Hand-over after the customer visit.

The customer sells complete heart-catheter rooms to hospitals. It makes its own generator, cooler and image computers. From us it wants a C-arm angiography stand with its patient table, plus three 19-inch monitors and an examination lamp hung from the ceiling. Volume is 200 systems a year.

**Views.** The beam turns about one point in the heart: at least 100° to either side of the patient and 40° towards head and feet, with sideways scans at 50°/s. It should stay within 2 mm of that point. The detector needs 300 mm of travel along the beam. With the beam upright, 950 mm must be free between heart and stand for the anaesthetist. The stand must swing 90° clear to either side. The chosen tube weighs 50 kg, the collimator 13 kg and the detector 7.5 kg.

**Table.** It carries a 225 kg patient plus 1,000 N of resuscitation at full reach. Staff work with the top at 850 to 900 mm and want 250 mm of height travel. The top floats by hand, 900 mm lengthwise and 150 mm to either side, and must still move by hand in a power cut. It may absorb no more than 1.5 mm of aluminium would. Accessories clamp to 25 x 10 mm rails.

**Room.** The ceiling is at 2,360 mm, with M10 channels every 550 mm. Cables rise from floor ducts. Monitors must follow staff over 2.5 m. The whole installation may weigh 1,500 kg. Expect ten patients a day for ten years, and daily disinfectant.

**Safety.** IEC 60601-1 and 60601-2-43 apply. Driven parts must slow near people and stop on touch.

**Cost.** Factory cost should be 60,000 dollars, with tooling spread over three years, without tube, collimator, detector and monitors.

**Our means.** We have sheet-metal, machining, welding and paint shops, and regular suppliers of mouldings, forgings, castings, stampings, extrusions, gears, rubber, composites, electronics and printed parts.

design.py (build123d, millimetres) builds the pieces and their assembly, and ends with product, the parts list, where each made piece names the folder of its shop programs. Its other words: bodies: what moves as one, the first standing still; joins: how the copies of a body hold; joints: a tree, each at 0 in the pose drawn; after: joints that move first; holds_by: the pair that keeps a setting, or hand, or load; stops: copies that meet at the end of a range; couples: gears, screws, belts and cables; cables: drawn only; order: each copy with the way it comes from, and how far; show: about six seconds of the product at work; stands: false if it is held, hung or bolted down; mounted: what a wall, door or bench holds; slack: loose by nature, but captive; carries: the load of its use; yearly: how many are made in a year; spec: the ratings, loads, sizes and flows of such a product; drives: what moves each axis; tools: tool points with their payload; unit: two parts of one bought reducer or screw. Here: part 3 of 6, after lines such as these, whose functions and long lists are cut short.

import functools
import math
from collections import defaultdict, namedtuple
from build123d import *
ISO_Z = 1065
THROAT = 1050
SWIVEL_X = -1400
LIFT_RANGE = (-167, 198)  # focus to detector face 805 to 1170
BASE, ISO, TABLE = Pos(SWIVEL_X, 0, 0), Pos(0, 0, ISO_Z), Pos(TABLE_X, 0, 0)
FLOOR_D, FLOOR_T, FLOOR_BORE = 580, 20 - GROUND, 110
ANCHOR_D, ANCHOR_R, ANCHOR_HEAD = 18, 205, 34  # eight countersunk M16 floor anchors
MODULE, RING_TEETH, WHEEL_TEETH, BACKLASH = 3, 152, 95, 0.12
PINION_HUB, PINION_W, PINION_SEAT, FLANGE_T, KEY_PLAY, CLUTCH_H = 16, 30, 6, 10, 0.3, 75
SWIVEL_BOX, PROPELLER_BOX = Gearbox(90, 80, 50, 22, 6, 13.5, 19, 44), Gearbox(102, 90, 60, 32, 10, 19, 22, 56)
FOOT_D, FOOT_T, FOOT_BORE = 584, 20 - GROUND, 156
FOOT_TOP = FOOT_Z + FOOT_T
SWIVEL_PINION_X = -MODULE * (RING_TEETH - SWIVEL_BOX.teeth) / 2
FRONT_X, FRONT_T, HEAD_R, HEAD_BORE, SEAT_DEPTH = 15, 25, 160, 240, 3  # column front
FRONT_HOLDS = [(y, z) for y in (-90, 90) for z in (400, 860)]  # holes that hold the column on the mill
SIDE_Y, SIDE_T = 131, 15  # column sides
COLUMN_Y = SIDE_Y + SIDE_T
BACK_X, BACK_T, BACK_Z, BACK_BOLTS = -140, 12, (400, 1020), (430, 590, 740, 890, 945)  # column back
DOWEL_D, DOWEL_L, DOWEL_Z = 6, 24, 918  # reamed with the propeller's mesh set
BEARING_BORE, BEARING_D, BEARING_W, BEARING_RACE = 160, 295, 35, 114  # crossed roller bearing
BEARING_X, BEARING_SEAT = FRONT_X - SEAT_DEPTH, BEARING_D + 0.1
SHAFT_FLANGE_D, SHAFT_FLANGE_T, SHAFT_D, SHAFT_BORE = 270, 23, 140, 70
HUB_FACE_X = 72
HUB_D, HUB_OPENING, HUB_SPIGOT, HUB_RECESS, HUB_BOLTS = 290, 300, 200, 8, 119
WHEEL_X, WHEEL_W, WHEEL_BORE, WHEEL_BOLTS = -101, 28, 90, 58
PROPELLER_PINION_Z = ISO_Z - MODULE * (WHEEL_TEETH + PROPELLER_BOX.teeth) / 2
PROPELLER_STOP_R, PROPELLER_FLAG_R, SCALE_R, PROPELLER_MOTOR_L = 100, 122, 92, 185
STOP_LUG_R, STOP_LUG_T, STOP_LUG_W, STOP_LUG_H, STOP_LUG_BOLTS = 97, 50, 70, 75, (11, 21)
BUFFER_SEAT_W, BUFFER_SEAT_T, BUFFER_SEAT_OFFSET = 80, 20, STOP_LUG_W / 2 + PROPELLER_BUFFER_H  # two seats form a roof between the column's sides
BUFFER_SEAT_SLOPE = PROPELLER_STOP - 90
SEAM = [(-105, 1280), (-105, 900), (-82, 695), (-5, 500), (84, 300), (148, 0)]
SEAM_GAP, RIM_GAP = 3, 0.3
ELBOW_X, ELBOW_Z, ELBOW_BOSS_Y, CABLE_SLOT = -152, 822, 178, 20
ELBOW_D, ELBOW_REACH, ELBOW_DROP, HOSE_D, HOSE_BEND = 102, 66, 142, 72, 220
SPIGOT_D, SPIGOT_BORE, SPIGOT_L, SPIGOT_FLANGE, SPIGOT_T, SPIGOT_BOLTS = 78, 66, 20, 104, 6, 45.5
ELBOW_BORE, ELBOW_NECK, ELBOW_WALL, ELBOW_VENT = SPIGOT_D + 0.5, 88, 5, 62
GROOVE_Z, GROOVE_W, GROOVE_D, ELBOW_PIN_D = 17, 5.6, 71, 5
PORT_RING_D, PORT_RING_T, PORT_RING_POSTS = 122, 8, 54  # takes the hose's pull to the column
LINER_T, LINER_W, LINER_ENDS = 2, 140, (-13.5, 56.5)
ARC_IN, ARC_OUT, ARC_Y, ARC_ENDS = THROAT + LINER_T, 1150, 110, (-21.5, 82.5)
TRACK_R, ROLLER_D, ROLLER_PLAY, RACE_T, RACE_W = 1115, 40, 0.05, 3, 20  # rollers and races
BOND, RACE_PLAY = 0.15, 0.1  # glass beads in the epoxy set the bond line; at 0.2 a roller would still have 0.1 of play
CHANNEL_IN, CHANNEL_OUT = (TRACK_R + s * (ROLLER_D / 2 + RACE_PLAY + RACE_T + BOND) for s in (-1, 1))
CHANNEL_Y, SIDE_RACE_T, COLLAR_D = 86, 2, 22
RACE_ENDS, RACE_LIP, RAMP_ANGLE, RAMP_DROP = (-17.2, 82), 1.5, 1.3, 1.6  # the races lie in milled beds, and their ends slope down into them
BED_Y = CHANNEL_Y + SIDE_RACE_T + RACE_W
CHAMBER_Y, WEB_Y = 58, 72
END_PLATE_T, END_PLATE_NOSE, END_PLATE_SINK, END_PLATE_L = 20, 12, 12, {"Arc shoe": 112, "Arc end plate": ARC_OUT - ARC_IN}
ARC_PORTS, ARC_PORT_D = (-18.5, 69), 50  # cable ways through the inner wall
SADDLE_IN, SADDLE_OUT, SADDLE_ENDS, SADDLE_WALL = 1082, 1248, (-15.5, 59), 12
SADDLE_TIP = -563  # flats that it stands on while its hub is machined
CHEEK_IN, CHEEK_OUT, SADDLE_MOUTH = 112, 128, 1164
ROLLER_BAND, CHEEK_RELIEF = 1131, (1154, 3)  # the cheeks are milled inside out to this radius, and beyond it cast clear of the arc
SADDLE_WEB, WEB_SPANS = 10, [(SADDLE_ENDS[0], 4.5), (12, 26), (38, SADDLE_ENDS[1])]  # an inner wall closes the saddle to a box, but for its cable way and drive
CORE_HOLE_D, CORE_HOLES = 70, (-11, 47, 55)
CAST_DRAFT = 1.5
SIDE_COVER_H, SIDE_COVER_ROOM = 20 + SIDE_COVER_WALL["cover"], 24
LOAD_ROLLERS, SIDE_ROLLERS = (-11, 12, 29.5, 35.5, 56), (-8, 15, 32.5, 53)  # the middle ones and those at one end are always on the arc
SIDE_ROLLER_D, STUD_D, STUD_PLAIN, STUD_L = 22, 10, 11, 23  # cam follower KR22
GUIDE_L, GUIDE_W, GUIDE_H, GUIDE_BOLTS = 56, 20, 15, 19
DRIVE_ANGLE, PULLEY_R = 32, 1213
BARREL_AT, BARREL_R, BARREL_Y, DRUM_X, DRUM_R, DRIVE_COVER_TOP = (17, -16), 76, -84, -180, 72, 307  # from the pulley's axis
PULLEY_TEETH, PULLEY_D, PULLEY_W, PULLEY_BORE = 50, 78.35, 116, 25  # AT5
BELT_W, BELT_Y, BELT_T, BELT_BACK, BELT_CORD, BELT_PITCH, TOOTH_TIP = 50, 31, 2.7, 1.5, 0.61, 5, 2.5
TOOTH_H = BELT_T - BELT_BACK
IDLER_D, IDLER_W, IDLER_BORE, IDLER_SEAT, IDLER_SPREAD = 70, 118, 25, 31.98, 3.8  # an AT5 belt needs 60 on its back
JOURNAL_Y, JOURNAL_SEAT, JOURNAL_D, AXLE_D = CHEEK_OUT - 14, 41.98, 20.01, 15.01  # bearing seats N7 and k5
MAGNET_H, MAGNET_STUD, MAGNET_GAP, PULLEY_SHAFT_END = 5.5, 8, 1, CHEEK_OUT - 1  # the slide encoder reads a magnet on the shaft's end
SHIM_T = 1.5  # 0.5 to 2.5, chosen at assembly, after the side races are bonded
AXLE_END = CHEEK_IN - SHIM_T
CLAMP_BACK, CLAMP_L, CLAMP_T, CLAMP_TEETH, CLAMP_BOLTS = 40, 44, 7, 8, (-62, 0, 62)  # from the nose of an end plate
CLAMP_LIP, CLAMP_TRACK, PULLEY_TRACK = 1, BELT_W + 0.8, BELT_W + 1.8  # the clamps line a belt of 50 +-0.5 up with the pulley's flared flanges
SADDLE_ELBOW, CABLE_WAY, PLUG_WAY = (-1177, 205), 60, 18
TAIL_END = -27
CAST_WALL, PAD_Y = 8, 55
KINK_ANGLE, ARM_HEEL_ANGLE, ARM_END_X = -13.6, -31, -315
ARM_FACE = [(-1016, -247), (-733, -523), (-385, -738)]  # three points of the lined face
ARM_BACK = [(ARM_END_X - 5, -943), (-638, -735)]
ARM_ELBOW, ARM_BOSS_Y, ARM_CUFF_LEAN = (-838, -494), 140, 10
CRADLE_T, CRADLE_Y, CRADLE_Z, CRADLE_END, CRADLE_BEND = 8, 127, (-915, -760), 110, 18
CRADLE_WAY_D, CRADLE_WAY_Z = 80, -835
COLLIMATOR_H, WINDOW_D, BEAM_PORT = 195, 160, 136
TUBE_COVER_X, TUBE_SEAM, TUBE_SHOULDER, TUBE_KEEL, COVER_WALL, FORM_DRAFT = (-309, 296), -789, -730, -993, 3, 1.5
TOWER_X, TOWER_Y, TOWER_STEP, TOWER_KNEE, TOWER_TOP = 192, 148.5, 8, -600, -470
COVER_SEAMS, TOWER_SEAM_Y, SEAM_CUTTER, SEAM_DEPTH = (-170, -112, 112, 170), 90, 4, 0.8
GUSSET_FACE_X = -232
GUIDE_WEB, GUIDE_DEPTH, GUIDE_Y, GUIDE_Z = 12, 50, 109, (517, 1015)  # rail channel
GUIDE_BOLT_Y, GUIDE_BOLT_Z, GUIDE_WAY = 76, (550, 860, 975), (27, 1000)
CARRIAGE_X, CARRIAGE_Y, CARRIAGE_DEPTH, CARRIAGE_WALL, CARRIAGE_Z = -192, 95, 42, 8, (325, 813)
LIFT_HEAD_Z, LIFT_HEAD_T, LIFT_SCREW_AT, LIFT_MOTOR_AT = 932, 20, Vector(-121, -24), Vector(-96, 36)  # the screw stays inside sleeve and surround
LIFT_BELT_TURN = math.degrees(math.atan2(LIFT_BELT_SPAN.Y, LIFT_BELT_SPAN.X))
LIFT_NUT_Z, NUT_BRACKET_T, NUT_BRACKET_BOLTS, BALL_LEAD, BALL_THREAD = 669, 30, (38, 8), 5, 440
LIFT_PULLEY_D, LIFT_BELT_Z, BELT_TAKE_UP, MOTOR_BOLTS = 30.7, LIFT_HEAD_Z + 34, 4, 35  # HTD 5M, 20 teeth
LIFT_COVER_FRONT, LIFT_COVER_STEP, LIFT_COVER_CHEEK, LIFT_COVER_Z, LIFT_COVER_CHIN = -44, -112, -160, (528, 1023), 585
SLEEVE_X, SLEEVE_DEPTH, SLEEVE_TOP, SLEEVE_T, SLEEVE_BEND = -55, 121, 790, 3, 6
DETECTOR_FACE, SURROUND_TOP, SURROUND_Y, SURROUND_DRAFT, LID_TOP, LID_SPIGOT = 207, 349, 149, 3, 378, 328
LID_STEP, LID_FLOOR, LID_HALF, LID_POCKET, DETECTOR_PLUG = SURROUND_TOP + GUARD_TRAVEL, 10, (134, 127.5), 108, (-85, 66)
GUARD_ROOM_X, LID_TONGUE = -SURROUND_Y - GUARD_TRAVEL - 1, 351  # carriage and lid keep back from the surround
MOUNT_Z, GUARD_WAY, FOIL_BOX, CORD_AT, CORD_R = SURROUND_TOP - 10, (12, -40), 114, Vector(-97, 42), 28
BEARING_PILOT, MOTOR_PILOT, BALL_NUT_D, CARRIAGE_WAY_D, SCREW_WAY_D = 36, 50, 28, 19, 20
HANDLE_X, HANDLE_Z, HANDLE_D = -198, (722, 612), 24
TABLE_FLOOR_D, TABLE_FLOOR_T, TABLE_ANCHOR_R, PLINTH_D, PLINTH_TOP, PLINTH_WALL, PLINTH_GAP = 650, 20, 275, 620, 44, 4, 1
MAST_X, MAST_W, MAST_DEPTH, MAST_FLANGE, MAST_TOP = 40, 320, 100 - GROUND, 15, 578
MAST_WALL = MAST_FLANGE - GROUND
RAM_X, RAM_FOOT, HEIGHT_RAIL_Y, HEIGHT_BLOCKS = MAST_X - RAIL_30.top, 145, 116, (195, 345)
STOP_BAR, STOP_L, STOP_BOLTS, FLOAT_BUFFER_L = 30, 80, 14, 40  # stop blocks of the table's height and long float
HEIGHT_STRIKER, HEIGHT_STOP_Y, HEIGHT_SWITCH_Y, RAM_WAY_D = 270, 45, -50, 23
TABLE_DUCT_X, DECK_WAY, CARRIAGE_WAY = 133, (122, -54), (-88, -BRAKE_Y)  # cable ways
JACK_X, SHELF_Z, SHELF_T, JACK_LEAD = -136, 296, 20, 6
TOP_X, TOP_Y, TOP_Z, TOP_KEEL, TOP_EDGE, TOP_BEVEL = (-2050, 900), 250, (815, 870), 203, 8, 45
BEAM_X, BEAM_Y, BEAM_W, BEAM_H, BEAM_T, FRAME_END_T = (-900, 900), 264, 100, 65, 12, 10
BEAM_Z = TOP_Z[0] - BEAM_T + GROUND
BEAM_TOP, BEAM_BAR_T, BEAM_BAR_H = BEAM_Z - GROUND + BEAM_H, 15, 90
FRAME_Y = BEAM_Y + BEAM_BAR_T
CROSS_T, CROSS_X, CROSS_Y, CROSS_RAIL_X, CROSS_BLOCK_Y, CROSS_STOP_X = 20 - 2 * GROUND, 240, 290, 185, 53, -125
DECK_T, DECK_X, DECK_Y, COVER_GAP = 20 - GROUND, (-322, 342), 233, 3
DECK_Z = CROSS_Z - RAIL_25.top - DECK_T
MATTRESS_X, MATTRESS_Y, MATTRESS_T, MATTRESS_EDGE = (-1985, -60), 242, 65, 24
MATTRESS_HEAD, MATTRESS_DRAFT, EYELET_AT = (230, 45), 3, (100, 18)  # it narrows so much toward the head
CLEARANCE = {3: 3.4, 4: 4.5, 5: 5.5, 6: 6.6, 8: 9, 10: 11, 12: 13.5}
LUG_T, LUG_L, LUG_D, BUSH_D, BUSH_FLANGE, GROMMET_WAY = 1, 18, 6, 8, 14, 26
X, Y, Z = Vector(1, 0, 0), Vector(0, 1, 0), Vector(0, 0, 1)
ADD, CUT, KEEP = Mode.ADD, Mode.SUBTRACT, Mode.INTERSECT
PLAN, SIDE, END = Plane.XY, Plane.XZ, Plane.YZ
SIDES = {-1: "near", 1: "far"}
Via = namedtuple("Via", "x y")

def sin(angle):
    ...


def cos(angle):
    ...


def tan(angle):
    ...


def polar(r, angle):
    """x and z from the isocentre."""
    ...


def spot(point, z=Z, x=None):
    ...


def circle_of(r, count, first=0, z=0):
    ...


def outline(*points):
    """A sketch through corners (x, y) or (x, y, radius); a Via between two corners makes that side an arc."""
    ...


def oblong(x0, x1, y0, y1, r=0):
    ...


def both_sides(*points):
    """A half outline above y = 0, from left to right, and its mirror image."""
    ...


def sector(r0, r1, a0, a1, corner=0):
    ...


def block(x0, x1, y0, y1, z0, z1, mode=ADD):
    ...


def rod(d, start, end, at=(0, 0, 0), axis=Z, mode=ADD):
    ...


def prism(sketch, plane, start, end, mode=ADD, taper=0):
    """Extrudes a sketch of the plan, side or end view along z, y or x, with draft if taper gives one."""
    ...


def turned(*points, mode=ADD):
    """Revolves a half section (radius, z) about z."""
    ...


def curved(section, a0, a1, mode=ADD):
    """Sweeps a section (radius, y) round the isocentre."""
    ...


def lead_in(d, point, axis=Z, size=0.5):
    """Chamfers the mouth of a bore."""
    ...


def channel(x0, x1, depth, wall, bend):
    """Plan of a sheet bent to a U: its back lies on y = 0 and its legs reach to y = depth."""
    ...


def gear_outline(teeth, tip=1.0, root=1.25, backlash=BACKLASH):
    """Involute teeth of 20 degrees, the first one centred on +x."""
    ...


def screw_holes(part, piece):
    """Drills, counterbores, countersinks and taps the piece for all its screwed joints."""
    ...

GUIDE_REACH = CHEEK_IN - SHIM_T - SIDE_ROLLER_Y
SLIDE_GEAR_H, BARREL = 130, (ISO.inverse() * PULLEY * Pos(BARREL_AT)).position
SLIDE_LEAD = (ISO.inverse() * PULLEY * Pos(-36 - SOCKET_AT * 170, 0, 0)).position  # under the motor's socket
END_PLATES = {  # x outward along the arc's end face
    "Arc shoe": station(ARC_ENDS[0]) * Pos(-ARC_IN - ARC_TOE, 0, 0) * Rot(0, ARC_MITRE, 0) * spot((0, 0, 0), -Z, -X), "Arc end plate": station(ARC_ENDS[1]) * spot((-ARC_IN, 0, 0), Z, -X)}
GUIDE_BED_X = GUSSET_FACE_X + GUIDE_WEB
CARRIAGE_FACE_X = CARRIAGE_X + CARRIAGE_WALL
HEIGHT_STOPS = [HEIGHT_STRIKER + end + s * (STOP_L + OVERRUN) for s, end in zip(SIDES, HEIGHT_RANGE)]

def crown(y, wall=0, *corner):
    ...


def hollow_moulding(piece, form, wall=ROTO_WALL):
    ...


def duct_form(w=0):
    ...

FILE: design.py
def make_cable_duct():
    with BuildPart() as duct:
        hollow_moulding("Cable duct", duct_form)
        rod(SPIGOT_BORE, -200, 200, (SADDLE_ELBOW[0], 0, SADDLE_ELBOW[1]), Y, CUT)
        screw_holes(duct, "Cable duct")
    return duct.part


def drive_cover_form(w=0):
    """A barrel over the gearbox and a drum over the motor's brake, with a waist between them."""
    (x, y), r = BARREL_AT, BARREL_R - 4
    barrel, drum = (lambda a: (x + r * cos(a), y + r * sin(a))), (lambda a: (DRUM_X + DRUM_R * cos(a), y + DRUM_R * sin(a)))
    plan = outline((*barrel(-145), 12), Via(*barrel(-60)), (*barrel(20), 40), (62, 88, 24), (-130, 88, 40), (*drum(125), 40), Via(*drum(-120)), (*drum(-35), 12))
    with BuildPart() as form:
        prism(inset(plan, w), PLAN, CHEEK_OUT + SIDE_COVER_ROOM + w, DRIVE_COVER_TOP - w)
        fillet(form.edges().group_by(Axis.Z)[-1], 18 - w)
        fillet(form.edges().group_by(Axis.Z)[0], 7 - w)
    return form.part


def drive_cover_mouth():
    return oblong(-210, 40, -38, 38, 7)


def make_drive_cover():
    with BuildPart() as cover:
        hollow_moulding("Drive cover", drive_cover_form)
        prism(drive_cover_mouth(), PLAN, CHEEK_OUT, CHEEK_OUT + 32, CUT)
        screw_holes(cover, "Drive cover")
    return cover.part


def tail_cap_form(w=0):
    with BuildPart() as form:
        curved(inset(both_sides((SADDLE_MOUTH, 126, 9), (SADDLE_OUT - 14, 112, 36), Via(SADDLE_OUT + 2, 0)), w), TAIL_END + w / 21, SADDLE_ENDS[0] - w / 21)
        for end, edge in ((0, 8), (-1, 6)):
            fillet(form.faces().filter_by(GeomType.PLANE).sort_by(Axis.Z)[end].edges(), edge - w)
    return form.part


def make_tail_cap():
    with BuildPart() as cap:
        hollow_moulding("Tail cap", tail_cap_form)
        screw_holes(cap, "Tail cap")
    return cap.part


def elbow_form(w=0):
    """Its neck stands on z = 0, and its cuff points along x."""
    ball, cuff, neck, end = (size - w for size in (ELBOW_D / 2 + 2, ELBOW_D / 2 - 3, ELBOW_NECK / 2, ELBOW_DROP))
    with BuildPart() as form:
        half = outline((end, 0), (end, cuff, 7 - w), (math.sqrt(ball ** 2 - cuff ** 2), cuff, 120 + w), Via(-ball * cos(45), ball * sin(45)), (-ball, 0))
        revolve(Pos(0, 0, ELBOW_REACH) * half, Axis((0, 0, ELBOW_REACH), (1, 0, 0)))
        rod(2 * neck, w, ELBOW_REACH)
        fillet(form.edges().filter_by(lambda e: w + 1 < (e @ 0.5).Z < ELBOW_REACH and abs(math.hypot((e @ 0.5).X, (e @ 0.5).Y) - neck) < 0.01 and e.geom_type != GeomType.LINE), 3 + w)
    return form.part


def make_hose_elbow():
    with BuildPart() as elbow:
        hollow_moulding("Hose elbow", elbow_form, ELBOW_WALL)
        rod(ELBOW_BORE, 0, SPIGOT_L + 2, mode=CUT)
        rod(ELBOW_BORE, ELBOW_DROP - 10, ELBOW_DROP, (0, 0, ELBOW_REACH), X, CUT)
        rod(9, ELBOW_REACH, 130, (ELBOW_VENT, 0, 0), mode=CUT)  # vent of the moulding
        screw_holes(elbow, "Hose elbow")
    return elbow.part


def inset(sketch, wall):
    """The sketch, smaller all round by a wall's thickness."""
    return min((Face(sketch.outer_wire().offset_2d(s * wall, kind=Kind.INTERSECTION)) for s in SIDES), key=lambda face: face.area) if wall else sketch


def tube_plan(wall):
    x0, x1 = TUBE_COVER_X
    return inset(both_sides((x0 - 60, 139, 30), (-TOWER_X - 20, TOWER_Y, 200), (TOWER_X - 30, TOWER_Y, 200), (x1, 120, 30)), wall)


def tube_tray_form(wall=0):
    x0, x1 = TUBE_COVER_X
    with BuildPart() as form:
        prism(tube_plan(wall), PLAN, TUBE_SEAM - RIM_GAP, TUBE_KEEL - 10, taper=FORM_DRAFT)
        keel = 950
        rod(2 * (keel - wall), -200, 200, (-5, 0, TUBE_KEEL + keel), Y, KEEP)
        fillet(form.faces().filter_by(GeomType.CYLINDER).sort_by(SortBy.AREA)[-1].edges(), 18 - wall)
    return form.part


def tube_hood_form(wall=0):
    lean, flare = (TOWER_KNEE - TUBE_SEAM) * tan(FORM_DRAFT), 30 * tan(FORM_DRAFT)
    with BuildPart() as form:
        for plane, half, top, mode in ((SIDE, TOWER_X, 108, ADD), (END, TOWER_Y - TOWER_STEP, 100, KEEP)):
            flank = [(half + flare, TUBE_SEAM - 30), (half - lean, TOWER_KNEE), ((half + top) / 2 + 10, TOWER_KNEE + 72), (top, TOWER_TOP)]
            prism(inset(outline(*flank, *[(-x, z) for x, z in flank[::-1]]), wall), plane, -300, 300, mode)
        fillet(form.edges().filter_by(lambda e: e.center().Z > TUBE_SEAM), 12 - wall)
        split(bisect_by=Plane.XY.offset(TUBE_SEAM))
        with BuildPart() as shoulders:
            prism(tube_plan(wall), PLAN, TUBE_SEAM, TUBE_SHOULDER - wall, taper=FORM_DRAFT)
            fillet(shoulders.edges().group_by(Axis.Z)[-1], 10 - wall)
        fillet(form.edges(Select.NEW).filter_by(lambda e: e.center().Z > TUBE_SEAM + 1), 3 + wall)
    return form.part


def flank_seams(side, top):
    """The ends of the upright grooves in a flank of the tube's cover, from its rim to the height `top`."""
    rims = [max(v.Y for v in tube_plan(0).outer_wire().intersect(END.offset(x)).vertices()) for x in COVER_SEAMS]
    return [[Vector(x, side * (y - abs(z - TUBE_SEAM) * tan(FORM_DRAFT)), z) for z in (TUBE_SEAM, top)] for x, y in zip(COVER_SEAMS, rims)]


def tray_seams(side):
    return flank_seams(side, TUBE_KEEL + 45)


def hood_seams(side):
    z = TOWER_KNEE - 6
    return flank_seams(side, TUBE_SHOULDER - 14) + [[Vector(x, side * (TOWER_Y - TOWER_STEP - (z - TUBE_SEAM) * tan(FORM_DRAFT)), z) for x in COVER_SEAMS[::3]]]


def tower_seams(side):
    return [[Vector(side * (TOWER_X - (z - TUBE_SEAM) * tan(FORM_DRAFT)), s * TOWER_SEAM_Y, z) for z in (TUBE_SHOULDER + 35, TOWER_KNEE - 6)] for s in SIDES]


def cut_seams(seams, out=Y):
    for side in SIDES:
        for start, end in seams(side):
            r, length = SEAM_CUTTER / 2, (end - start).length
            groove = outline((0, -r), Via(r * cos(45), -r * sin(45)), (r, 0), (r, length), Via(r * cos(45), length + r * sin(45)), (0, length + r))
            add(spot(start + out * side * (r - SEAM_DEPTH), end - start) * Solid.revolve(SIDE * groove, 360, Axis.Z), mode=CUT)


def make_tube_tray():
    with BuildPart() as tray:
        add(tube_tray_form())
        add(tube_tray_form(COVER_WALL), mode=CUT)
        split(bisect_by=Plane.YZ.offset(TUBE_COVER_X[0]))
        cut_seams(tray_seams)
        screw_holes(tray, "Tube tray")
    return tray.part


def make_tube_hood():
    with BuildPart() as hood:
        add(tube_hood_form())
        add(tube_hood_form(COVER_WALL), mode=CUT)
        split(bisect_by=Plane.YZ.offset(TUBE_COVER_X[0]))
        rod(BEAM_PORT, TOWER_TOP - 10, TOWER_TOP, mode=CUT)
        cut_seams(hood_seams)
        cut_seams(tower_seams, X)
        screw_holes(hood, "Tube hood")
    return hood.part


def make_beam_window():
    with BuildPart() as window:
        rod(WINDOW_D, 0, 1)
    return window.part


def lift_cover_form(wall=0):
    """A wide back that grips the rail channel, and a narrower nose."""
    low, top = LIFT_COVER_Z
    back, nose = (GUIDE_Y + COVER_WALL, 0, 9), (GUIDE_Y - 3, 7, 24)

    def section(x, y, less, corner):
        thin = wall + (x - GUSSET_FACE_X) * tan(FORM_DRAFT)
        return END.offset(x) * oblong(thin - y, y - thin, low - 60 + thin - wall, top - less - thin, corner - thin)

    step = LIFT_COVER_STEP - wall * tan(18)
    with BuildPart() as form:
        loft([section(GUSSET_FACE_X, *back), section(step - 11, *back), section(step + 11, *nose), section(LIFT_COVER_FRONT - wall, *nose)], ruled=True)
        fillet(form.edges().group_by(Axis.X)[-1], 16 - wall)
    return form.part


def make_lift_cover():
    with BuildPart() as cover:
        add(lift_cover_form())
        add(lift_cover_form(COVER_WALL), mode=CUT)
        split(bisect_by=Plane.XY.offset(LIFT_COVER_Z[0]))
        block(LIFT_COVER_CHEEK, 0, -150, 150, 0, LIFT_COVER_CHIN, CUT)
        screw_holes(cover, "Lift cover")
    return cover.part


def surround_form(wall=0):
    y = SURROUND_Y - wall
    with BuildPart() as form:
        prism(oblong(-y, y, -y, y, 36 - wall), PLAN, SURROUND_TOP, DETECTOR_FACE + wall, taper=SURROUND_DRAFT)
        fillet(form.edges().group_by(Axis.Z)[0], 14 - wall)
    return form.part


def make_detector_surround():
    with BuildPart() as surround:
        add(surround_form())
        add(surround_form(COVER_WALL), mode=CUT)
        screw_holes(surround, "Detector surround")
    return surround.part


def make_handle():
    """A J-shaped grip: x up from its top foot, z away from the cover."""
    foot = HANDLE_Z[1] - HANDLE_Z[0]
    with BuildPart() as handle:
        with BuildLine(Plane.XZ) as path:
            FilletPolyline((0, 0), (0, 50), (-90, 62), (-172, 58), (-172, 14), (foot + 22, 14), radius=20)
        with BuildSketch():
            Circle(HANDLE_D / 2)
        sweep(path=path.line)
        rod(18, 0, 12, (foot, 0, 0))
        screw_holes(handle, "Handle")
    return handle.part


# ================================================================ arc, saddle and the arm's castings
def arc_section(stock=0):
    """Radius and y: a box with a roller channel in each flank."""
    inner, outer, floor = CHANNEL_IN + RACE_LIP + stock, CHANNEL_OUT - RACE_LIP - stock, CHANNEL_Y + stock
    half = [(ARC_IN, ARC_Y - 4), (ARC_IN + 4, ARC_Y), (inner, ARC_Y), (inner, floor), (outer, floor), (outer, ARC_Y), (ARC_OUT - 2, ARC_Y), (ARC_OUT, ARC_Y - 2)]
    chamber = [(ARC_IN + 8, CHAMBER_Y - 8), (ARC_IN + 16, CHAMBER_Y), (ARC_OUT - 16, CHAMBER_Y), (ARC_OUT - 8, CHAMBER_Y - 8)]
    whole = lambda points: points + [(r, -y) for r, y in points[::-1]]
    pockets = [[(r, s * y) for r, y in ((ARC_IN + 8, 84), (CHANNEL_IN - 10, 84), (CHANNEL_IN - 10, 102), (ARC_IN + 8, 102))] for s in SIDES]
    return whole(half), [whole(chamber), *pockets]


def race_bed():
    (a0, a1), middle, nose = RACE_ENDS, sum(RACE_ENDS) / 2, math.degrees((CHANNEL_OUT - TRACK_R) / TRACK_R)
    return outline(polar(CHANNEL_IN, a0), Via(*polar(CHANNEL_IN, middle)), polar(CHANNEL_IN, a1), Via(*polar(TRACK_R, a1 + nose)), polar(CHANNEL_OUT, a1), Via(*polar(CHANNEL_OUT, middle)), polar(CHANNEL_OUT, a0), Via(*polar(TRACK_R, a0 - nose)))


def make_arc():
    shape, hollows = arc_section()
    with BuildPart() as arc:
        curved(Face(outline(*shape).outer_wire(), [outline(*h).outer_wire() for h in hollows]), *ARC_ENDS)
        for s in SIDES:
            prism(race_bed(), SIDE, s * CHANNEL_Y, s * BED_Y, CUT)
        add(ISO.inverse() * END_PLATES["Arc shoe"] * Pos(-20, -150, 0) * Solid.make_box(200, 300, 100), mode=CUT)
        for angle in ARC_PORTS:
            rod(ARC_PORT_D, ARC_IN - 5, ARC_IN + 20, axis=Vector(-cos(angle), 0, sin(angle)), mode=CUT)
        screw_holes(arc, "Arc")
    return arc.part


def race_outline(bed, way):
    (a0, a1), middle, face, tip = RACE_ENDS, sum(RACE_ENDS) / 2, bed + way * RACE_T, bed + way * (RACE_T - RAMP_DROP)
    return outline(polar(bed, a0), Via(*polar(bed, middle)), polar(bed, a1), polar(tip, a1), polar(face, a1 - RAMP_ANGLE), Via(*polar(face, middle)), polar(face, a0 + RAMP_ANGLE), polar(tip, a0))


def make_inner_race():
    with BuildPart() as race:
        prism(race_outline(CHANNEL_IN + BOND, 1), SIDE, -RACE_W / 2, RACE_W / 2)
    return race.part


def make_outer_race():
    with BuildPart() as race:
        prism(race_outline(CHANNEL_OUT - BOND, -1), SIDE, -RACE_W / 2, RACE_W / 2)
    return race.part


def side_race_ends():
    """A frame at each end of the strip: x along it, z up."""
    half = (RACE_ENDS[1] - RACE_ENDS[0]) / 2
    return [Rot(0, 0, s * half) * spot((-TRACK_R, 0, SIDE_RACE_T), Z, Y * s) for s in SIDES]


def make_side_race():
    half, ramp = (RACE_ENDS[1] - RACE_ENDS[0]) / 2, TRACK_R * sin(RAMP_ANGLE)
    with BuildPart() as race:
        prism(sector(CHANNEL_IN + RACE_LIP + RIM_GAP, CHANNEL_OUT - RACE_LIP - RIM_GAP, -half, half), PLAN, 0, SIDE_RACE_T)
        for end in side_race_ends():
            extrude(end * (SIDE * outline((-ramp, 0), (-ramp, -2 * RAMP_DROP), (ramp, 0))), ROLLER_D, both=True, mode=CUT)
    return race.part


def make_arc_liner():
    with BuildPart() as liner:
        curved(oblong(THROAT, ARC_IN, -LINER_W / 2, LINER_W / 2), *LINER_ENDS)
    return liner.part


def clamped_teeth(piece):
    return [END_PLATE_L[piece] - CLAMP_BACK + BELT_PITCH * (k - (CLAMP_TEETH - 1) / 2) for k in range(CLAMP_TEETH)]


def tooth(x, flank):
    root = TOOTH_TIP / 2 + TOOTH_H * tan(flank)
    return [(x - root, END_PLATE_T), (x - TOOTH_TIP / 2, END_PLATE_T - TOOTH_H), (x + TOOTH_TIP / 2, END_PLATE_T - TOOTH_H), (x + root, END_PLATE_T)]


def end_plate(piece, *gate):
    with BuildPart() as plate:
        block(0.5, END_PLATE_L[piece], -ARC_Y, ARC_Y, 0, END_PLATE_T)
        fillet(plate.edges().filter_by(Axis.Y).group_by(Axis.X)[-1].sort_by(Axis.Z)[-1], END_PLATE_NOSE)
        for s in SIDES:  # the rollers run out through these
            prism(oblong(*gate, s * (CHANNEL_Y - 2), s * 140, 6), PLAN, 0, END_PLATE_T, CUT)
        for x in clamped_teeth(piece):  # grooves for the teeth of the AT5 belts
            prism(outline(*tooth(x, 30)), SIDE, -ARC_Y, ARC_Y, CUT)
        screw_holes(plate, piece)
    return plate.part


def make_arc_end_plate():
    return end_plate("Arc end plate", CHANNEL_IN - ARC_IN - 1, CHANNEL_OUT - ARC_IN)


def make_arc_shoe():
    return end_plate("Arc shoe", 25, 130)


def make_belt_clamp():
    with BuildPart() as clamp:
        prism(oblong(-CLAMP_L / 2, CLAMP_L / 2, CLAMP_BOLTS[0] - 7, CLAMP_BOLTS[-1] + 7, 5), PLAN, -CLAMP_LIP, CLAMP_T)
        for s in SIDES:
            block(-CLAMP_L, CLAMP_L, s * BELT_Y - CLAMP_TRACK / 2, s * BELT_Y + CLAMP_TRACK / 2, -CLAMP_LIP, 0, CUT)
        screw_holes(clamp, "Belt clamp")
    return clamp.part


def saddle_body(stock=0):
    y = CHEEK_OUT + stock
    with BuildPart() as body:
        rod(HUB_D, SWIVEL_X + HUB_FACE_X - stock, -1200, axis=X)
        with BuildPart() as barrel:  # swells out over the pulley
            for end in (BARREL_Y, CHEEK_OUT + SIDE_COVER_H):
                prism(Pos(BARREL.X, BARREL.Z) * Face(Wire.make_circle(BARREL_R)), SIDE, 0, end, taper=CAST_DRAFT)
            fillet(barrel.edges().sort_by(Axis.Y)[0], 8)
        for s in SIDES:  # room for the side covers
            curved(outline((1000, s * y), (SADDLE_OUT, s * y), (SADDLE_OUT, s * (CHEEK_OUT + 5)), (SADDLE_OUT + 2, s * 160), (1000, s * 160)), *SADDLE_ENDS, CUT)
        curved(both_sides((SADDLE_IN, y), *crown(y)), *SADDLE_ENDS)
        split(bisect_by=END.offset(SADDLE_TIP), keep=Keep.BOTTOM)
    return body.part


def saddle_web():
    low, high, y = SADDLE_MOUTH, SADDLE_MOUTH + SADDLE_WEB, CHEEK_IN
    with BuildPart() as web:
        for span in WEB_SPANS:
            curved(both_sides((low, y, 5), (low - 6, y), (low - 6, CHEEK_OUT), (high + 6, CHEEK_OUT), (high + 6, y), (high, y, 5)), *span)
        for angle in CORE_HOLES:
            rod(CORE_HOLE_D, low - 5, high + 5, axis=Vector(-cos(angle), 0, sin(angle)), mode=CUT)
    return web.part


def saddle_hollow(stock=0):
    a0, a1 = SADDLE_ENDS
    with BuildPart() as hollow:
        curved(both_sides((1000, CHEEK_IN), *crown(CHEEK_IN, SADDLE_WALL, 5)), a0, a1)
        split(bisect_by=Plane(Rot(0, a0, 0)).offset(SADDLE_WALL))
        split(bisect_by=Plane(Rot(0, a1, 0)).offset(-SADDLE_WALL), keep=Keep.BOTTOM)
        curved(oblong(1000, SADDLE_MOUTH, -CHEEK_IN, CHEEK_IN), a0 - 1, a1 + 1)
        (rim, deep), y = CHEEK_RELIEF, CHEEK_IN
        curved(both_sides((ROLLER_BAND, y), (ROLLER_BAND + deep, y + deep), (rim - deep, y + deep), (rim, y)), a0 - 1, a1 + 1)
        for s in SIDES if stock else ():
            curved(outline((990, s * y), (ROLLER_BAND, s * y), (ROLLER_BAND - stock, s * (y - stock)), (990, s * (y - stock))), a0 - 2, a1 + 2, CUT)
        add(saddle_web(), mode=CUT)
        rod(HUB_SPIGOT - 8, -1400, -1200, axis=X)
        rod(2 * (BARREL_R - SADDLE_WALL), BARREL_Y + SADDLE_WALL, CHEEK_IN - 8, BARREL, Y)
    return hollow.part


def make_saddle():
    face_x = SWIVEL_X + HUB_FACE_X
    x, z = polar(PULLEY_R, DRIVE_ANGLE)
    with BuildPart() as saddle:
        add(saddle_body())
        add(saddle_hollow(), mode=CUT)
        rod(HUB_SPIGOT, face_x, face_x + HUB_RECESS, axis=X, mode=CUT)
        lead_in(HUB_SPIGOT, (face_x, 0, 0), -X, 1)
        rod(CABLE_WAY, -200, 200, (SADDLE_ELBOW[0], 0, SADDLE_ELBOW[1]), Y, CUT)
        rod(PLUG_WAY, 100, 140, SLIDE_LEAD, Y, CUT)
        for s in SIDES:
            rod(JOURNAL_SEAT - 6, 100, 140, (x, 0, z), Y * s, CUT)
            rod(JOURNAL_SEAT, JOURNAL_Y, 140, (x, 0, z), Y * s, CUT)  # seat of a 6004, N7
            lead_in(JOURNAL_SEAT, (x, s * CHEEK_OUT, z), Y * s)
        for angle in LOAD_ROLLERS:
            rod(COLLAR_D, -140, 140, (polar(TRACK_R, angle)[0], 0, polar(TRACK_R, angle)[1]), Y, CUT)  # for the rollers' eccentric collars, H7
        screw_holes(saddle, "Saddle")
    return saddle.part


def drafted(sketch, half, edge):
    """A casting's body: parted on y = 0, drawn both ways, with round edges."""
    with BuildPart() as body:
        prism(sketch, SIDE, 0, half, taper=CAST_DRAFT)
        fillet(body.edges().group_by(Axis.Y)[-1], edge)
        mirror(about=Plane.XZ)
    return body.part


ARM_CURVE = Edge.make_three_point_arc(*ARM_FACE)
ARM_CENTRE, ARM_RADIUS = Vector(ARM_CURVE.arc_center.X, 0, ARM_CURVE.arc_center.Y), ARM_CURVE.radius
ARM_LINER_ENDS = (-62, -39.5)


def arm_body(stock=0):
    (x_end, z_foot), belly = ARM_BACK
    with BuildPart() as body:
        add(drafted(outline((*polar(ARC_IN - 1, KINK_ANGLE + 2), 12), Via(*polar(ARC_IN - 1, -22)), (*polar(ARC_IN - 1, ARM_HEEL_ANGLE), 40), Via(*belly), (x_end, z_foot, 12), (x_end, -700, 12), (-360, -700, 20), (-380, -716, 20), Via(-720, -500)), ARC_Y, 6))
        with BuildPart(mode=CUT):  # the lined face, formed by a core
            rod(2 * ARM_RADIUS, -150, 150, ARM_CENTRE, Y)
            prism(outline((-330, -660), (-420, -780), (0, -1000), (0, -660)), SIDE, -150, 150, CUT)
        split(bisect_by=Plane(Rot(0, KINK_ANGLE - 0.3, 0)), keep=Keep.BOTTOM)
        for s in SIDES:  # machined pads
            curved(oblong(ARC_IN - 12, ARC_IN + stock, s * PAD_Y, s * (ARC_Y - 7)), ARC_ENDS[0], KINK_ANGLE - 1.6)
            block(x_end - 8, ARM_END_X + stock, s * PAD_Y, s * (ARC_Y - 7), -908, -765)
        with Locations(spot((ARM_ELBOW[0], ARM_BOSS_Y + stock, ARM_ELBOW[1]), -Y)):  # boss of the hose elbow
            Cone(SPIGOT_FLANGE / 2 - stock * tan(3), SPIGOT_FLANGE / 2 + 36 * tan(3), 36 + stock, align=(Align.CENTER, Align.CENTER, Align.MIN))
    return body.part


def arm_hollow():
    with BuildPart() as hollow:
        prism(outline((*polar(ARC_IN - 12, -22), 8), Via(*polar(ARC_IN - 12, -26)), (*polar(ARC_IN - 12, ARM_HEEL_ANGLE + 0.2), 30), Via(-632, -725), (-358, -906, 8), (-358, -760, 8), Via(-739, -530), (-904, -386, 8)), SIDE, CAST_WALL - ARC_Y, ARC_Y - CAST_WALL)
        fillet(hollow.edges().group_by(Axis.Y)[0] + hollow.edges().group_by(Axis.Y)[-1], 5)
        prism(outline(polar(ARC_IN + 30, -16.8), polar(ARC_IN - 26, -16.8), (-898, -394), (-930, -440), polar(ARC_IN - 14, -20.5), polar(ARC_IN + 30, -20.5)), SIDE, 5 - PAD_Y, PAD_Y - 5)
        prism(oblong(5 - PAD_Y, PAD_Y - 5, -885, -770, 8), END, -380, -290)
    return hollow.part


def make_lower_arm():
    with BuildPart() as arm:
        add(arm_body())
        add(arm_hollow(), mode=CUT)
        rod(SPIGOT_BORE, 90, ARM_BOSS_Y, (ARM_ELBOW[0], 0, ARM_ELBOW[1]), Y, CUT)
        screw_holes(arm, "Lower arm")
    return arm.part


def make_arm_liner():
    a0, a1 = ARM_LINER_ENDS
    with BuildPart() as liner:
        prism(Pos(ARM_CENTRE.X, ARM_CENTRE.Z) * sector(ARM_RADIUS - LINER_T, ARM_RADIUS, a0, a1), SIDE, -LINER_W / 2, LINER_W / 2)
    return liner.part


def gusset_body(stock=0):
    x = GUSSET_FACE_X - 2
    with BuildPart() as body:
        add(drafted(outline((*polar(ARC_IN - 1, 57), 12), Via(*polar(ARC_IN - 1, 68)), (x, math.sqrt((ARC_IN - 1) ** 2 - x ** 2), 12), (x, 518, 12), Via(-345, 528), (-452, 560, 20), (-452, 680), Via(-484, 778)), ARC_Y, 6))
        for s in SIDES:  # machined pads
            curved(oblong(ARC_IN - 12, ARC_IN + stock, s * PAD_Y, s * (ARC_Y - 7)), 60.5, 75.5)
            block(x - 8, GUSSET_FACE_X + stock, s * PAD_Y, s * (ARC_Y - 7), 535, 1000)
    return body.part


def gusset_hollow():
    with BuildPart() as hollow:  # the core has the outside's draft, so the walls are even
        add(drafted(outline((*polar(ARC_IN - 34, 58.5), 10), Via(*polar(ARC_IN - 34, 67)), (-260, 984, 10), (-260, 527, 10), Via(-344, 536), (-444, 566, 12), (-444, 681), Via(-476, 783)), ARC_Y - CAST_WALL, 5))
        prism(outline(polar(ARC_IN + 30, 61), (-200, 1070), (-200, 545), (-300, 545), (-420, 800)), SIDE, 5 - PAD_Y, PAD_Y - 5)
    return hollow.part


def make_gusset():
    with BuildPart() as gusset:
        add(gusset_body())
        add(gusset_hollow(), mode=CUT)
        screw_holes(gusset, "Gusset")
    return gusset.part


# ================================================================ foot, column and gears
def floor_disc(d, t, bore_at):
    rod(d, 0, t)
    rod(FLOOR_BORE, 0, t, bore_at, mode=CUT)


def make_floor_plate():
    with BuildPart() as plate:
        floor_disc(FLOOR_D, FLOOR_T, (0, 0, 0))
        with Locations(*circle_of(ANCHOR_R, 8, 22.5, FLOOR_T)):
            CounterSinkHole(ANCHOR_D / 2, ANCHOR_HEAD / 2, counter_sink_angle=90)
        screw_holes(plate, "Floor plate")
    return plate.part


def make_foot_plate():
    with BuildPart() as plate:
        rod(FOOT_D, 0, FOOT_T)
        rod(FOOT_BORE, 0, FOOT_T, mode=CUT)
        rod(SWIVEL_BOX.pilot, 0, FOOT_T, (SWIVEL_PINION_X, 0, 0), mode=CUT)
        lead_in(SWIVEL_BOX.pilot, (SWIVEL_PINION_X, 0, FOOT_T))
        with Locations(*circle_of(ANCHOR_R, 2, 67.5)):  # the swivel brings these over each anchor
            Hole(ANCHOR_HEAD / 2 + 1)
        screw_holes(plate, "Foot plate")
    return plate.part


def make_column_front():
    neck = ISO_Z - math.sqrt(HEAD_R ** 2 - SIDE_Y ** 2)
    with BuildPart() as plate:
        prism(outline((-SIDE_Y, FOOT_TOP), (-70, FOOT_TOP), (-70, 170), Via(0, 240), (70, 170), (70, FOOT_TOP), (SIDE_Y, FOOT_TOP), (SIDE_Y, neck), Via(0, ISO_Z + HEAD_R), (-SIDE_Y, neck)), PLAN, 0, FRONT_T)
        rod(HEAD_BORE, 0, FRONT_T, (0, ISO_Z, 0), mode=CUT)
        rod(BEARING_SEAT, FRONT_T - SEAT_DEPTH, FRONT_T, (0, ISO_Z, 0), mode=CUT)  # pilot of the bolted crossed roller bearing, F8
        lead_in(BEARING_SEAT, (0, ISO_Z, FRONT_T))
        with Locations(*FRONT_HOLDS):
            Hole(CLEARANCE[8] / 2)
        screw_holes(plate, "Column front")
    return plate.part


def make_column_side():
    behind, notch = FRONT_X - FRONT_T, WHEEL_X + 7
    front = [(-250, FOOT_TOP), (244, FOOT_TOP), (244, 110, 20), (FRONT_X + 15, 690, 300), (FRONT_X + 15, 960, 8), (behind, 960), (behind, 1168, 8)]
    round_wheel = [(notch, 1168, 30), (notch, 994, 8), (BACK_X - 6, 994, 8), (BACK_X - 6, 1090, 12), (-200, 1090, 20), (-200, 968, 20), (BACK_X, 968)]
    round_cables = [(BACK_X, ELBOW_Z + 36, 6), (BACK_X + 28, ELBOW_Z + 36, 18), (BACK_X + 28, ELBOW_Z - 40, 18), (BACK_X, ELBOW_Z - 40, 6)]
    with BuildPart() as plate:
        prism(outline(*front, *round_wheel, *round_cables, (BACK_X, 380, 15), (-250, 190, 40)), PLAN, 0, SIDE_T)
        rod(DOWEL_D, 0, DOWEL_L - BACK_T + 3, (BACK_X, DOWEL_Z, SIDE_T / 2), X, CUT)
        screw_holes(plate, "Column side")
    return plate.part

def make_column_back():
    low, top = BACK_Z
    y = COLUMN_Y
    edge = [(y, low, 8), (y, ELBOW_Z - 62, 6), (y - 66, ELBOW_Z - 62, 20), (y - 66, ELBOW_Z + 40, 20), (y, ELBOW_Z + 40, 6), (y, 964, 6), (SIDE_Y - 3, 964, 6), (SIDE_Y - 3, top, 8), (60, top, 8), (45, top - 25, 8)]
    with BuildPart() as plate:
        prism(outline(*edge, *[(-p[0], *p[1:]) for p in edge[::-1]]), PLAN, 0, BACK_T)
        rod(PROPELLER_BOX.pilot, 0, BACK_T, (0, PROPELLER_PINION_Z, 0), mode=CUT)
        lead_in(PROPELLER_BOX.pilot, (0, PROPELLER_PINION_Z, 0), -Z)
        with Locations(*[(s * (SIDE_Y + SIDE_T / 2), DOWEL_Z) for s in SIDES]):
            Hole(DOWEL_D / 2)
        screw_holes(plate, "Column back")
    return plate.part


def buffer_seat_end(y, z):
    """Along a buffer's seat, where its layer z lies y off the column's middle."""
    return (y + (BUFFER_SEAT_OFFSET - z) * sin(BUFFER_SEAT_SLOPE)) / cos(BUFFER_SEAT_SLOPE) - PROPELLER_STOP_R


def make_buffer_seat():
    corners = [(buffer_seat_end(y, z), z) for y, z in ((0, 0), (SIDE_Y, 0), (SIDE_Y, -BUFFER_SEAT_T), (0, -BUFFER_SEAT_T))]
    with BuildPart() as bar:
        prism(outline(*corners), SIDE, -BUFFER_SEAT_W / 2, BUFFER_SEAT_W / 2)
        screw_holes(bar, "Buffer seat")
    return bar.part


def make_stop_lug():
    with BuildPart() as lug:
        block(-STOP_LUG_T / 2, STOP_LUG_T / 2, -STOP_LUG_W / 2, STOP_LUG_W / 2, 0, STOP_LUG_H)
        screw_holes(lug, "Stop lug")
    return lug.part


def pinion_section(box):
    r, hub, tip, top = box.shaft / 2, box.hub / 2, MODULE * (box.teeth / 2 + 1), PINION_HUB + PINION_W
    return [(r + 0.5, 0), (hub - 1, 0), (hub, 1), (hub, PINION_HUB), (tip, PINION_HUB), (tip, top - 1), (tip - 1, top), (r + 0.5, top), (r, top - 0.5), (r, 0.5)]


def keyed_pinion(piece, box):
    with BuildPart() as pinion:
        turned(*pinion_section(box))
        prism(gear_outline(box.teeth, 1.1), PLAN, -1, 60, KEEP)
        block(0, box.key_top + KEY_PLAY, -box.key_w / 2, box.key_w / 2, -1, 60, CUT)
        screw_holes(pinion, piece)
    return pinion.part


def make_pinion():
    return keyed_pinion("Pinion", SWIVEL_BOX)


def make_propeller_pinion():
    return keyed_pinion("Propeller pinion", PROPELLER_BOX)


def wheel_section():
    r, tip = WHEEL_BORE / 2, MODULE * (WHEEL_TEETH / 2 + 1)
    return [(r + 1, 0), (tip, 0), (tip, WHEEL_W), (r + 1, WHEEL_W), (r, WHEEL_W - 1), (r, 1)]


def make_propeller_wheel():
    with BuildPart() as wheel:
        turned(*wheel_section())
        prism(gear_outline(WHEEL_TEETH, 1.1), PLAN, -1, 60, KEEP)
        screw_holes(wheel, "Propeller wheel")
    return wheel.part


def shaft_section():
    bore, pilot, neck, journal, rim, spigot = SHAFT_BORE / 2, WHEEL_BORE / 2 - 0.02, SHAFT_D / 2, BEARING_BORE / 2 - 0.01, SHAFT_FLANGE_D / 2, HUB_SPIGOT / 2 - 0.03
    tail, seat, back, nose = WHEEL_X - 10, BEARING_X + BEARING_W, HUB_FACE_X - SHAFT_FLANGE_T, HUB_FACE_X + 6
    return [(bore + 2, tail), (pilot - 1, tail), (pilot, tail + 1), (pilot, WHEEL_X), (neck - 1, WHEEL_X), (neck, WHEEL_X + 1), (neck, BEARING_X - 10), (journal, BEARING_X), (journal, seat), (106, seat), (106, back), (rim - 1, back), (rim, back + 1),
            (rim, HUB_FACE_X - 1), (rim - 1, HUB_FACE_X), (spigot, HUB_FACE_X), (spigot, nose - 1), (spigot - 1, nose), (bore + 2, nose), (bore, nose - 2), (bore, tail + 2)]


def make_propeller_shaft():
    with BuildPart() as shaft:
        turned(*shaft_section())
        screw_holes(shaft, "Propeller shaft")
    return shaft.part


# ================================================================ slide drive
def stepped(*steps):
    """Half section of a solid shaft from (diameter, from, to), with a lead-in at both ends."""
    points = [(d / 2, z) for d, *ends in steps for z in ends]
    (r0, z0), (r1, z1) = points[0], points[-1]
    return [(0, z0), (r0 - 1, z0), (r0, z0 + 1), *points[1:-1], (r1, z1 - 1), (r1 - 1, z1), (0, z1)]


def pulley_shaft_section():
    return stepped((JOURNAL_D, -PULLEY_SHAFT_END, -JOURNAL_Y), (PULLEY_BORE - 0.02, -JOURNAL_Y, JOURNAL_Y), (JOURNAL_D, JOURNAL_Y, 225))


KEYS = {"Pulley key": (8, 7, 50, 0, PULLEY_BORE / 2 - 4), "Drive key": (6, 6, 40, 198, 6.5), "Lift key": (3, 3, 12, 0, 3.2)}  # DIN 6885: width, height, length, middle, floor


def key_shape(name, mode=ADD, play=0, shift=0):
    w, h, length, middle, floor = KEYS[name]
    with BuildSketch(Plane.YZ.offset(floor), mode=Mode.PRIVATE) as slot:
        with Locations((0, middle + shift)):
            SlotOverall(length - play, w - play, rotation=90)
    extrude(slot.sketch, h, dir=X, mode=mode)


def make_pulley_shaft():
    with BuildPart() as shaft:
        turned(*pulley_shaft_section())
        for name in ("Pulley key", "Drive key"):
            key_shape(name, CUT)
        screw_holes(shaft, "Pulley shaft")
    return shaft.part


def idler_section():
    r, seat, w = IDLER_D / 2, IDLER_SEAT / 2, IDLER_W / 2
    half = [(IDLER_BORE / 2, w - 9), (seat, w - 9), (seat, w - 0.5), (seat + 0.5, w), (r - 0.5, w), (r, w - 0.5)]  # seats of two 6002, N7; the belts' backs run on a plain rim
    return [(a, -z) for a, z in half[::-1]] + half


def make_idler():
    with BuildPart() as idler:
        turned(*idler_section())
    return idler.part


def idler_axle_section():
    w = IDLER_W / 2 - 9
    return stepped((AXLE_D, -AXLE_END, -w), (19, -w, w), (AXLE_D, w, AXLE_END))


def make_idler_axle():
    with BuildPart() as axle:
        turned(*idler_axle_section())
        screw_holes(axle, "Idler axle")
    return axle.part


def spigot_section():
    r, top = SPIGOT_BORE / 2, SPIGOT_T + SPIGOT_L
    return [(r + 1, 0), (SPIGOT_FLANGE / 2, 0), (SPIGOT_FLANGE / 2, SPIGOT_T), (SPIGOT_D / 2, SPIGOT_T), (SPIGOT_D / 2, top - 1), (SPIGOT_D / 2 - 1, top), (r + 2, top), (r, top - 2), (r, 1)]


def make_elbow_spigot():
    with BuildPart() as spigot:
        turned(*spigot_section())
        revolve(SIDE * oblong(GROOVE_D / 2, SPIGOT_D, GROOVE_Z - GROOVE_W / 2, GROOVE_Z + GROOVE_W / 2), Axis.Z, mode=CUT)
        screw_holes(spigot, "Elbow spigot")
    return spigot.part


def make_port_ring():
    with BuildPart() as ring:
        rod(PORT_RING_D, 0, PORT_RING_T)
        rod(SPIGOT_BORE + 8, 0, PORT_RING_T, mode=CUT)
        block(-PORT_RING_D, PORT_RING_D, SEAM[0][0] - ELBOW_X, PORT_RING_D, 0, PORT_RING_T, CUT)  # clears the front cover
        block(-CABLE_SLOT / 2, CABLE_SLOT / 2, -PORT_RING_D, 0, 0, PORT_RING_T, CUT)  # lets the ring off the cables
        screw_holes(ring, "Port ring")
    return ring.part


def make_side_roller_block():
    with BuildPart() as holder:
        block(GUIDE_REACH - GUIDE_W, GUIDE_REACH, -GUIDE_L / 2, GUIDE_L / 2, -GUIDE_H, 0)
        Hole(STUD_D / 2)  # for the shank of a KR22, H7
        screw_holes(holder, "Side roller block")
    return holder.part


def make_guide_shim():
    with BuildPart() as shim:
        prism(oblong(-GUIDE_L / 2, GUIDE_L / 2, -GUIDE_H / 2, GUIDE_H / 2, 2), PLAN, 0, SHIM_T)
        with Locations(*[(s * GUIDE_BOLTS, 0) for s in SIDES]):
            Hole(CLEARANCE[6] / 2)
    return shim.part


# ================================================================ tube cradle and detector lift
def make_tube_cradle():
    with BuildPart() as cradle:
        prism(Pos(ARM_END_X, 0) * Rot(0, 0, -90) * channel(-CRADLE_Y, CRADLE_Y, CRADLE_END - ARM_END_X, CRADLE_T, CRADLE_BEND), PLAN, *CRADLE_Z)
        rod(CRADLE_WAY_D, ARM_END_X, ARM_END_X + CRADLE_T, (0, 0, CRADLE_WAY_Z), X, CUT)
        screw_holes(cradle, "Tube cradle")
    return cradle.part


def rail_channel_section():
    lip = GUSSET_FACE_X + GUIDE_DEPTH
    half = [(GUSSET_FACE_X, GUIDE_Y), (lip, GUIDE_Y - GUIDE_DEPTH * tan(FORM_DRAFT)), (lip, GUIDE_Y - 9), (GUIDE_BED_X, GUIDE_Y - 9)]
    return half + [(x, -y) for x, y in half[::-1]]


def make_rail_channel():
    with BuildPart() as guide:
        prism(outline(*rail_channel_section()), PLAN, *GUIDE_Z)
        for s in SIDES:
            rod(PLUG_WAY, GUSSET_FACE_X, GUIDE_BED_X, (0, s * GUIDE_WAY[0], GUIDE_WAY[1]), X, CUT)
        screw_holes(guide, "Rail channel")
    return guide.part


def carriage_section():
    lip = CARRIAGE_X + CARRIAGE_DEPTH
    half = [(CARRIAGE_X, CARRIAGE_Y), (lip, CARRIAGE_Y), (lip, CARRIAGE_Y - CARRIAGE_WALL), (CARRIAGE_FACE_X, CARRIAGE_Y - CARRIAGE_WALL)]
    return half + [(x, -y) for x, y in half[::-1]]


def carriage_notch():
    return oblong(-34, 34, LIFT_HEAD_Z - LIFT_RANGE[1] - 8, CARRIAGE_Z[1] + 10, 7)


def make_lift_carriage():
    with BuildPart() as carriage:
        prism(outline(*carriage_section()), PLAN, *CARRIAGE_Z)
        prism(carriage_notch(), END, CARRIAGE_X, CARRIAGE_FACE_X, CUT)  # passes the lift head
        block(GUARD_ROOM_X, 0, -CARRIAGE_Y, CARRIAGE_Y, CARRIAGE_Z[0], LID_STEP, CUT)  # lets the surround yield
        for s in SIDES:
            rod(CARRIAGE_WAY_D, CARRIAGE_X, CARRIAGE_FACE_X, (0, s * GUIDE_BOLT_Y, GUIDE_BOLT_Z[0]), X, CUT)  # way in for the rail channel's screws
        screw_holes(carriage, "Lift carriage")
    return carriage.part


def make_lift_head():
    neck, near, front, far, heel = CARRIAGE_FACE_X + 10, LIFT_SCREW_AT.Y - 27, LIFT_MOTOR_AT.X + 34, LIFT_MOTOR_AT.Y + 36, LIFT_MOTOR_AT.X - 38
    with BuildPart() as head:
        prism(outline((GUIDE_BED_X, -31), (neck, -31, 7), (neck, near, 5), (front, near, 10), (front, far, 5), (heel, far, 5), (heel, 31, 7), (GUIDE_BED_X, 31)), PLAN, 0, LIFT_HEAD_T)
        rod(BEARING_PILOT, 0, LIFT_HEAD_T, LIFT_SCREW_AT, mode=CUT)  # pilot of the FK12 bearing, H7
        lead_in(BEARING_PILOT, LIFT_SCREW_AT, -Z)
        with BuildSketch(Pos(LIFT_MOTOR_AT)):  # the 60 mm servo slides in these to tension the belt
            SlotCenterToCenter(BELT_TAKE_UP, MOTOR_PILOT + 0.1, LIFT_BELT_TURN)
            with Locations(*circle_of(MOTOR_BOLTS, 4, 45)):
                SlotCenterToCenter(BELT_TAKE_UP, CLEARANCE[5], LIFT_BELT_TURN)
        extrude(amount=LIFT_HEAD_T, mode=CUT)
        screw_holes(head, "Lift head")
    return head.part


def make_nut_bracket():
    back, wing = CARRIAGE_FACE_X - LIFT_SCREW_AT.X, NUT_BRACKET_BOLTS[0] + 7
    with BuildPart() as bracket:
        prism(both_sides((back, wing), (back + 12, wing), (back + 12, 25, 7), (24, 25, 8)), PLAN, 0, NUT_BRACKET_T)
        rod(BALL_NUT_D, 0, NUT_BRACKET_T, mode=CUT)  # for the 16 x 5 ball nut, H7
        lead_in(BALL_NUT_D, (0, 0, 0), -Z)
        screw_holes(bracket, "Nut bracket")
    return bracket.part


def make_column_sleeve():
    y = CARRIAGE_Y - CARRIAGE_WALL
    with BuildPart() as sleeve:
        prism(Pos(SLEEVE_X, 0) * Rot(0, 0, 90) * channel(-y, y, SLEEVE_DEPTH, SLEEVE_T, SLEEVE_BEND), PLAN, LID_TOP + 0.5, SLEEVE_TOP)
        screw_holes(sleeve, "Column sleeve")
    return sleeve.part


def make_detector_lid():
    edge, (x, y) = SURROUND_Y - 6, LID_HALF
    with BuildPart() as lid:
        prism(both_sides((CARRIAGE_FACE_X, 83), (-edge, 83, 12), (-edge, edge, 32), (edge, edge, 32)), PLAN, LID_STEP, LID_TOP)
        block(CARRIAGE_FACE_X, GUARD_ROOM_X, -83, 83, LID_TONGUE, LID_STEP)
        prism(oblong(-x, x, -y, y, 26), PLAN, LID_SPIGOT, LID_STEP)
        prism(oblong(-LID_POCKET, LID_POCKET, -LID_POCKET, LID_POCKET, 20), PLAN, LID_SPIGOT, LID_TOP - LID_FLOOR, CUT)
        rod(GUARD_WAY[0], LID_POCKET, y, (GUARD_WAY[1], 0, MOUNT_Z), Y, CUT)
        rod(SCREW_WAY_D, 0, LID_TOP, LIFT_SCREW_AT, mode=CUT)  # passes the ball screw
        rod(GROMMET_WAY, 0, LID_TOP, (*DETECTOR_PLUG, 0), mode=CUT)  # cable way
        screw_holes(lid, "Detector lid")
    return lid.part


# ================================================================ table
def make_table_floor_plate():
    with BuildPart() as plate:
        floor_disc(TABLE_FLOOR_D, TABLE_FLOOR_T, (TABLE_DUCT_X, 0, 0))
        with Locations(*circle_of(TABLE_ANCHOR_R, 8, 22.5)):
            Hole(ANCHOR_D / 2)
        screw_holes(plate, "Table floor plate")
    return plate.part


def upright_section(back, way):
    half = [(back, MAST_W / 2), (back + way * MAST_DEPTH, MAST_W / 2), (back + way * MAST_DEPTH, MAST_W / 2 - MAST_FLANGE), (back + way * MAST_WALL, MAST_W / 2 - MAST_FLANGE)]
    return both_sides(*half)


def make_mast():
    with BuildPart() as mast:
        prism(upright_section(MAST_X, 1), PLAN, TABLE_FLOOR_T, MAST_TOP)
        screw_holes(mast, "Mast")
    return mast.part


def ram_ways():
    """The upper stop's screws are fitted through these."""
    return [(RAM_X, HEIGHT_STOP_Y, HEIGHT_STOPS[1] + s * STOP_BOLTS) for s in SIDES]


def make_ram():
    with BuildPart() as ram:
        prism(upright_section(RAM_X, -1), PLAN, RAM_FOOT, DECK_Z)
        for at in ram_ways():
            rod(RAM_WAY_D, -MAST_WALL, 0, at, X, CUT)
        screw_holes(ram, "Ram")
    return ram.part


def make_stop_block():
    with BuildPart() as stop:
        block(-STOP_L / 2, STOP_L / 2, -STOP_BAR / 2, STOP_BAR / 2, 0, STOP_BAR)
        screw_holes(stop, "Stop block")
    return stop.part


def make_nut_shelf():
    y = MAST_W / 2 - MAST_FLANGE - 0.2
    with BuildPart() as shelf:
        prism(both_sides((JACK_X - 50, 45, 20), (RAM_X - MAST_DEPTH + 10, y), (RAM_X - MAST_WALL - 12, y), (RAM_X - MAST_WALL, y - 12)), PLAN, 0, SHELF_T)
        rod(46, 0, SHELF_T, (JACK_X, 0, 0), mode=CUT)
        screw_holes(shelf, "Nut shelf")
    return shelf.part


def make_deck():
    with BuildPart() as deck:
        prism(oblong(*DECK_X, -DECK_Y, DECK_Y, 25), PLAN, 0, DECK_T)
        rod(GROMMET_WAY, 0, DECK_T, (*DECK_WAY, 0), mode=CUT)
        screw_holes(deck, "Deck")
    return deck.part


def make_cross_carriage():
    with BuildPart() as carriage:
        prism(oblong(-CROSS_X, CROSS_X, -CROSS_Y, CROSS_Y, 22), PLAN, 0, CROSS_T)
        rod(PLUG_WAY, 0, CROSS_T, (*CARRIAGE_WAY, 0), mode=CUT)
        screw_holes(carriage, "Cross carriage")
    return carriage.part


def frame_beam(side):
    y, z, seat = BEAM_Y, BEAM_Z, TOP_Z[0]
    with BuildPart() as beam:
        prism(outline(*[(side * a, b) for a, b in ((y, z), (y, BEAM_TOP), (y - BEAM_T, BEAM_TOP), (y - BEAM_T, seat), (y - BEAM_W, seat), (y - BEAM_W, z))]), END, *BEAM_X)
        screw_holes(beam, f"Beam {SIDES[side]}")
    return beam.part


def make_beam_near():
    return frame_beam(-1)


def make_beam_far():
    return frame_beam(1)


def make_beam_bar():
    with BuildPart() as bar:
        block(*BEAM_X, -BEAM_BAR_T / 2, BEAM_BAR_T / 2, BEAM_TOP - BEAM_BAR_H, BEAM_TOP)
        screw_holes(bar, "Beam bar")
    return bar.part


def make_frame_end():
    with BuildPart() as end:
        prism(oblong(-FRAME_Y, FRAME_Y, BEAM_TOP - BEAM_BAR_H, TOP_Z[1], 4), END, BEAM_X[1], BEAM_X[1] + FRAME_END_T)
        screw_holes(end, "Frame end")
    return end.part


def tabletop_section():
    half = [(TOP_KEEL, TOP_Z[0]), (TOP_Y, TOP_Z[1] - TOP_EDGE), (TOP_Y, TOP_Z[1])]
    return half + [(-y, z) for y, z in half[::-1]]


def make_tabletop_cap():
    with BuildPart() as cap:
        prism(outline(*[(y, (TOP_Z[1] - z) / cos(TOP_BEVEL), 3) for y, z in tabletop_section()]), PLAN, 0, LINER_T)
    return cap.part


def mattress_plan():
    x0, x1 = MATTRESS_X
    return both_sides((x0, MATTRESS_Y - MATTRESS_HEAD[1], 70), (x0 + MATTRESS_HEAD[0], MATTRESS_Y, 300), (x1, MATTRESS_Y, 50))


def make_mattress():
    with BuildPart() as mattress:
        prism(mattress_plan(), PLAN, 0, MATTRESS_T, taper=MATTRESS_DRAFT)
        fillet(mattress.edges().group_by(Axis.Z)[-1], MATTRESS_EDGE)
        for corner in mattress_plan().edges().filter_by(GeomType.CIRCLE).sort_by(Axis.X)[:2]:
            with Locations(corner @ 0.5):
                Cone(1.5, 1.5 + 2 * MATTRESS_T * tan(MATTRESS_DRAFT), MATTRESS_T, align=(Align.CENTER, Align.CENTER, Align.MIN), mode=CUT)
    return mattress.part
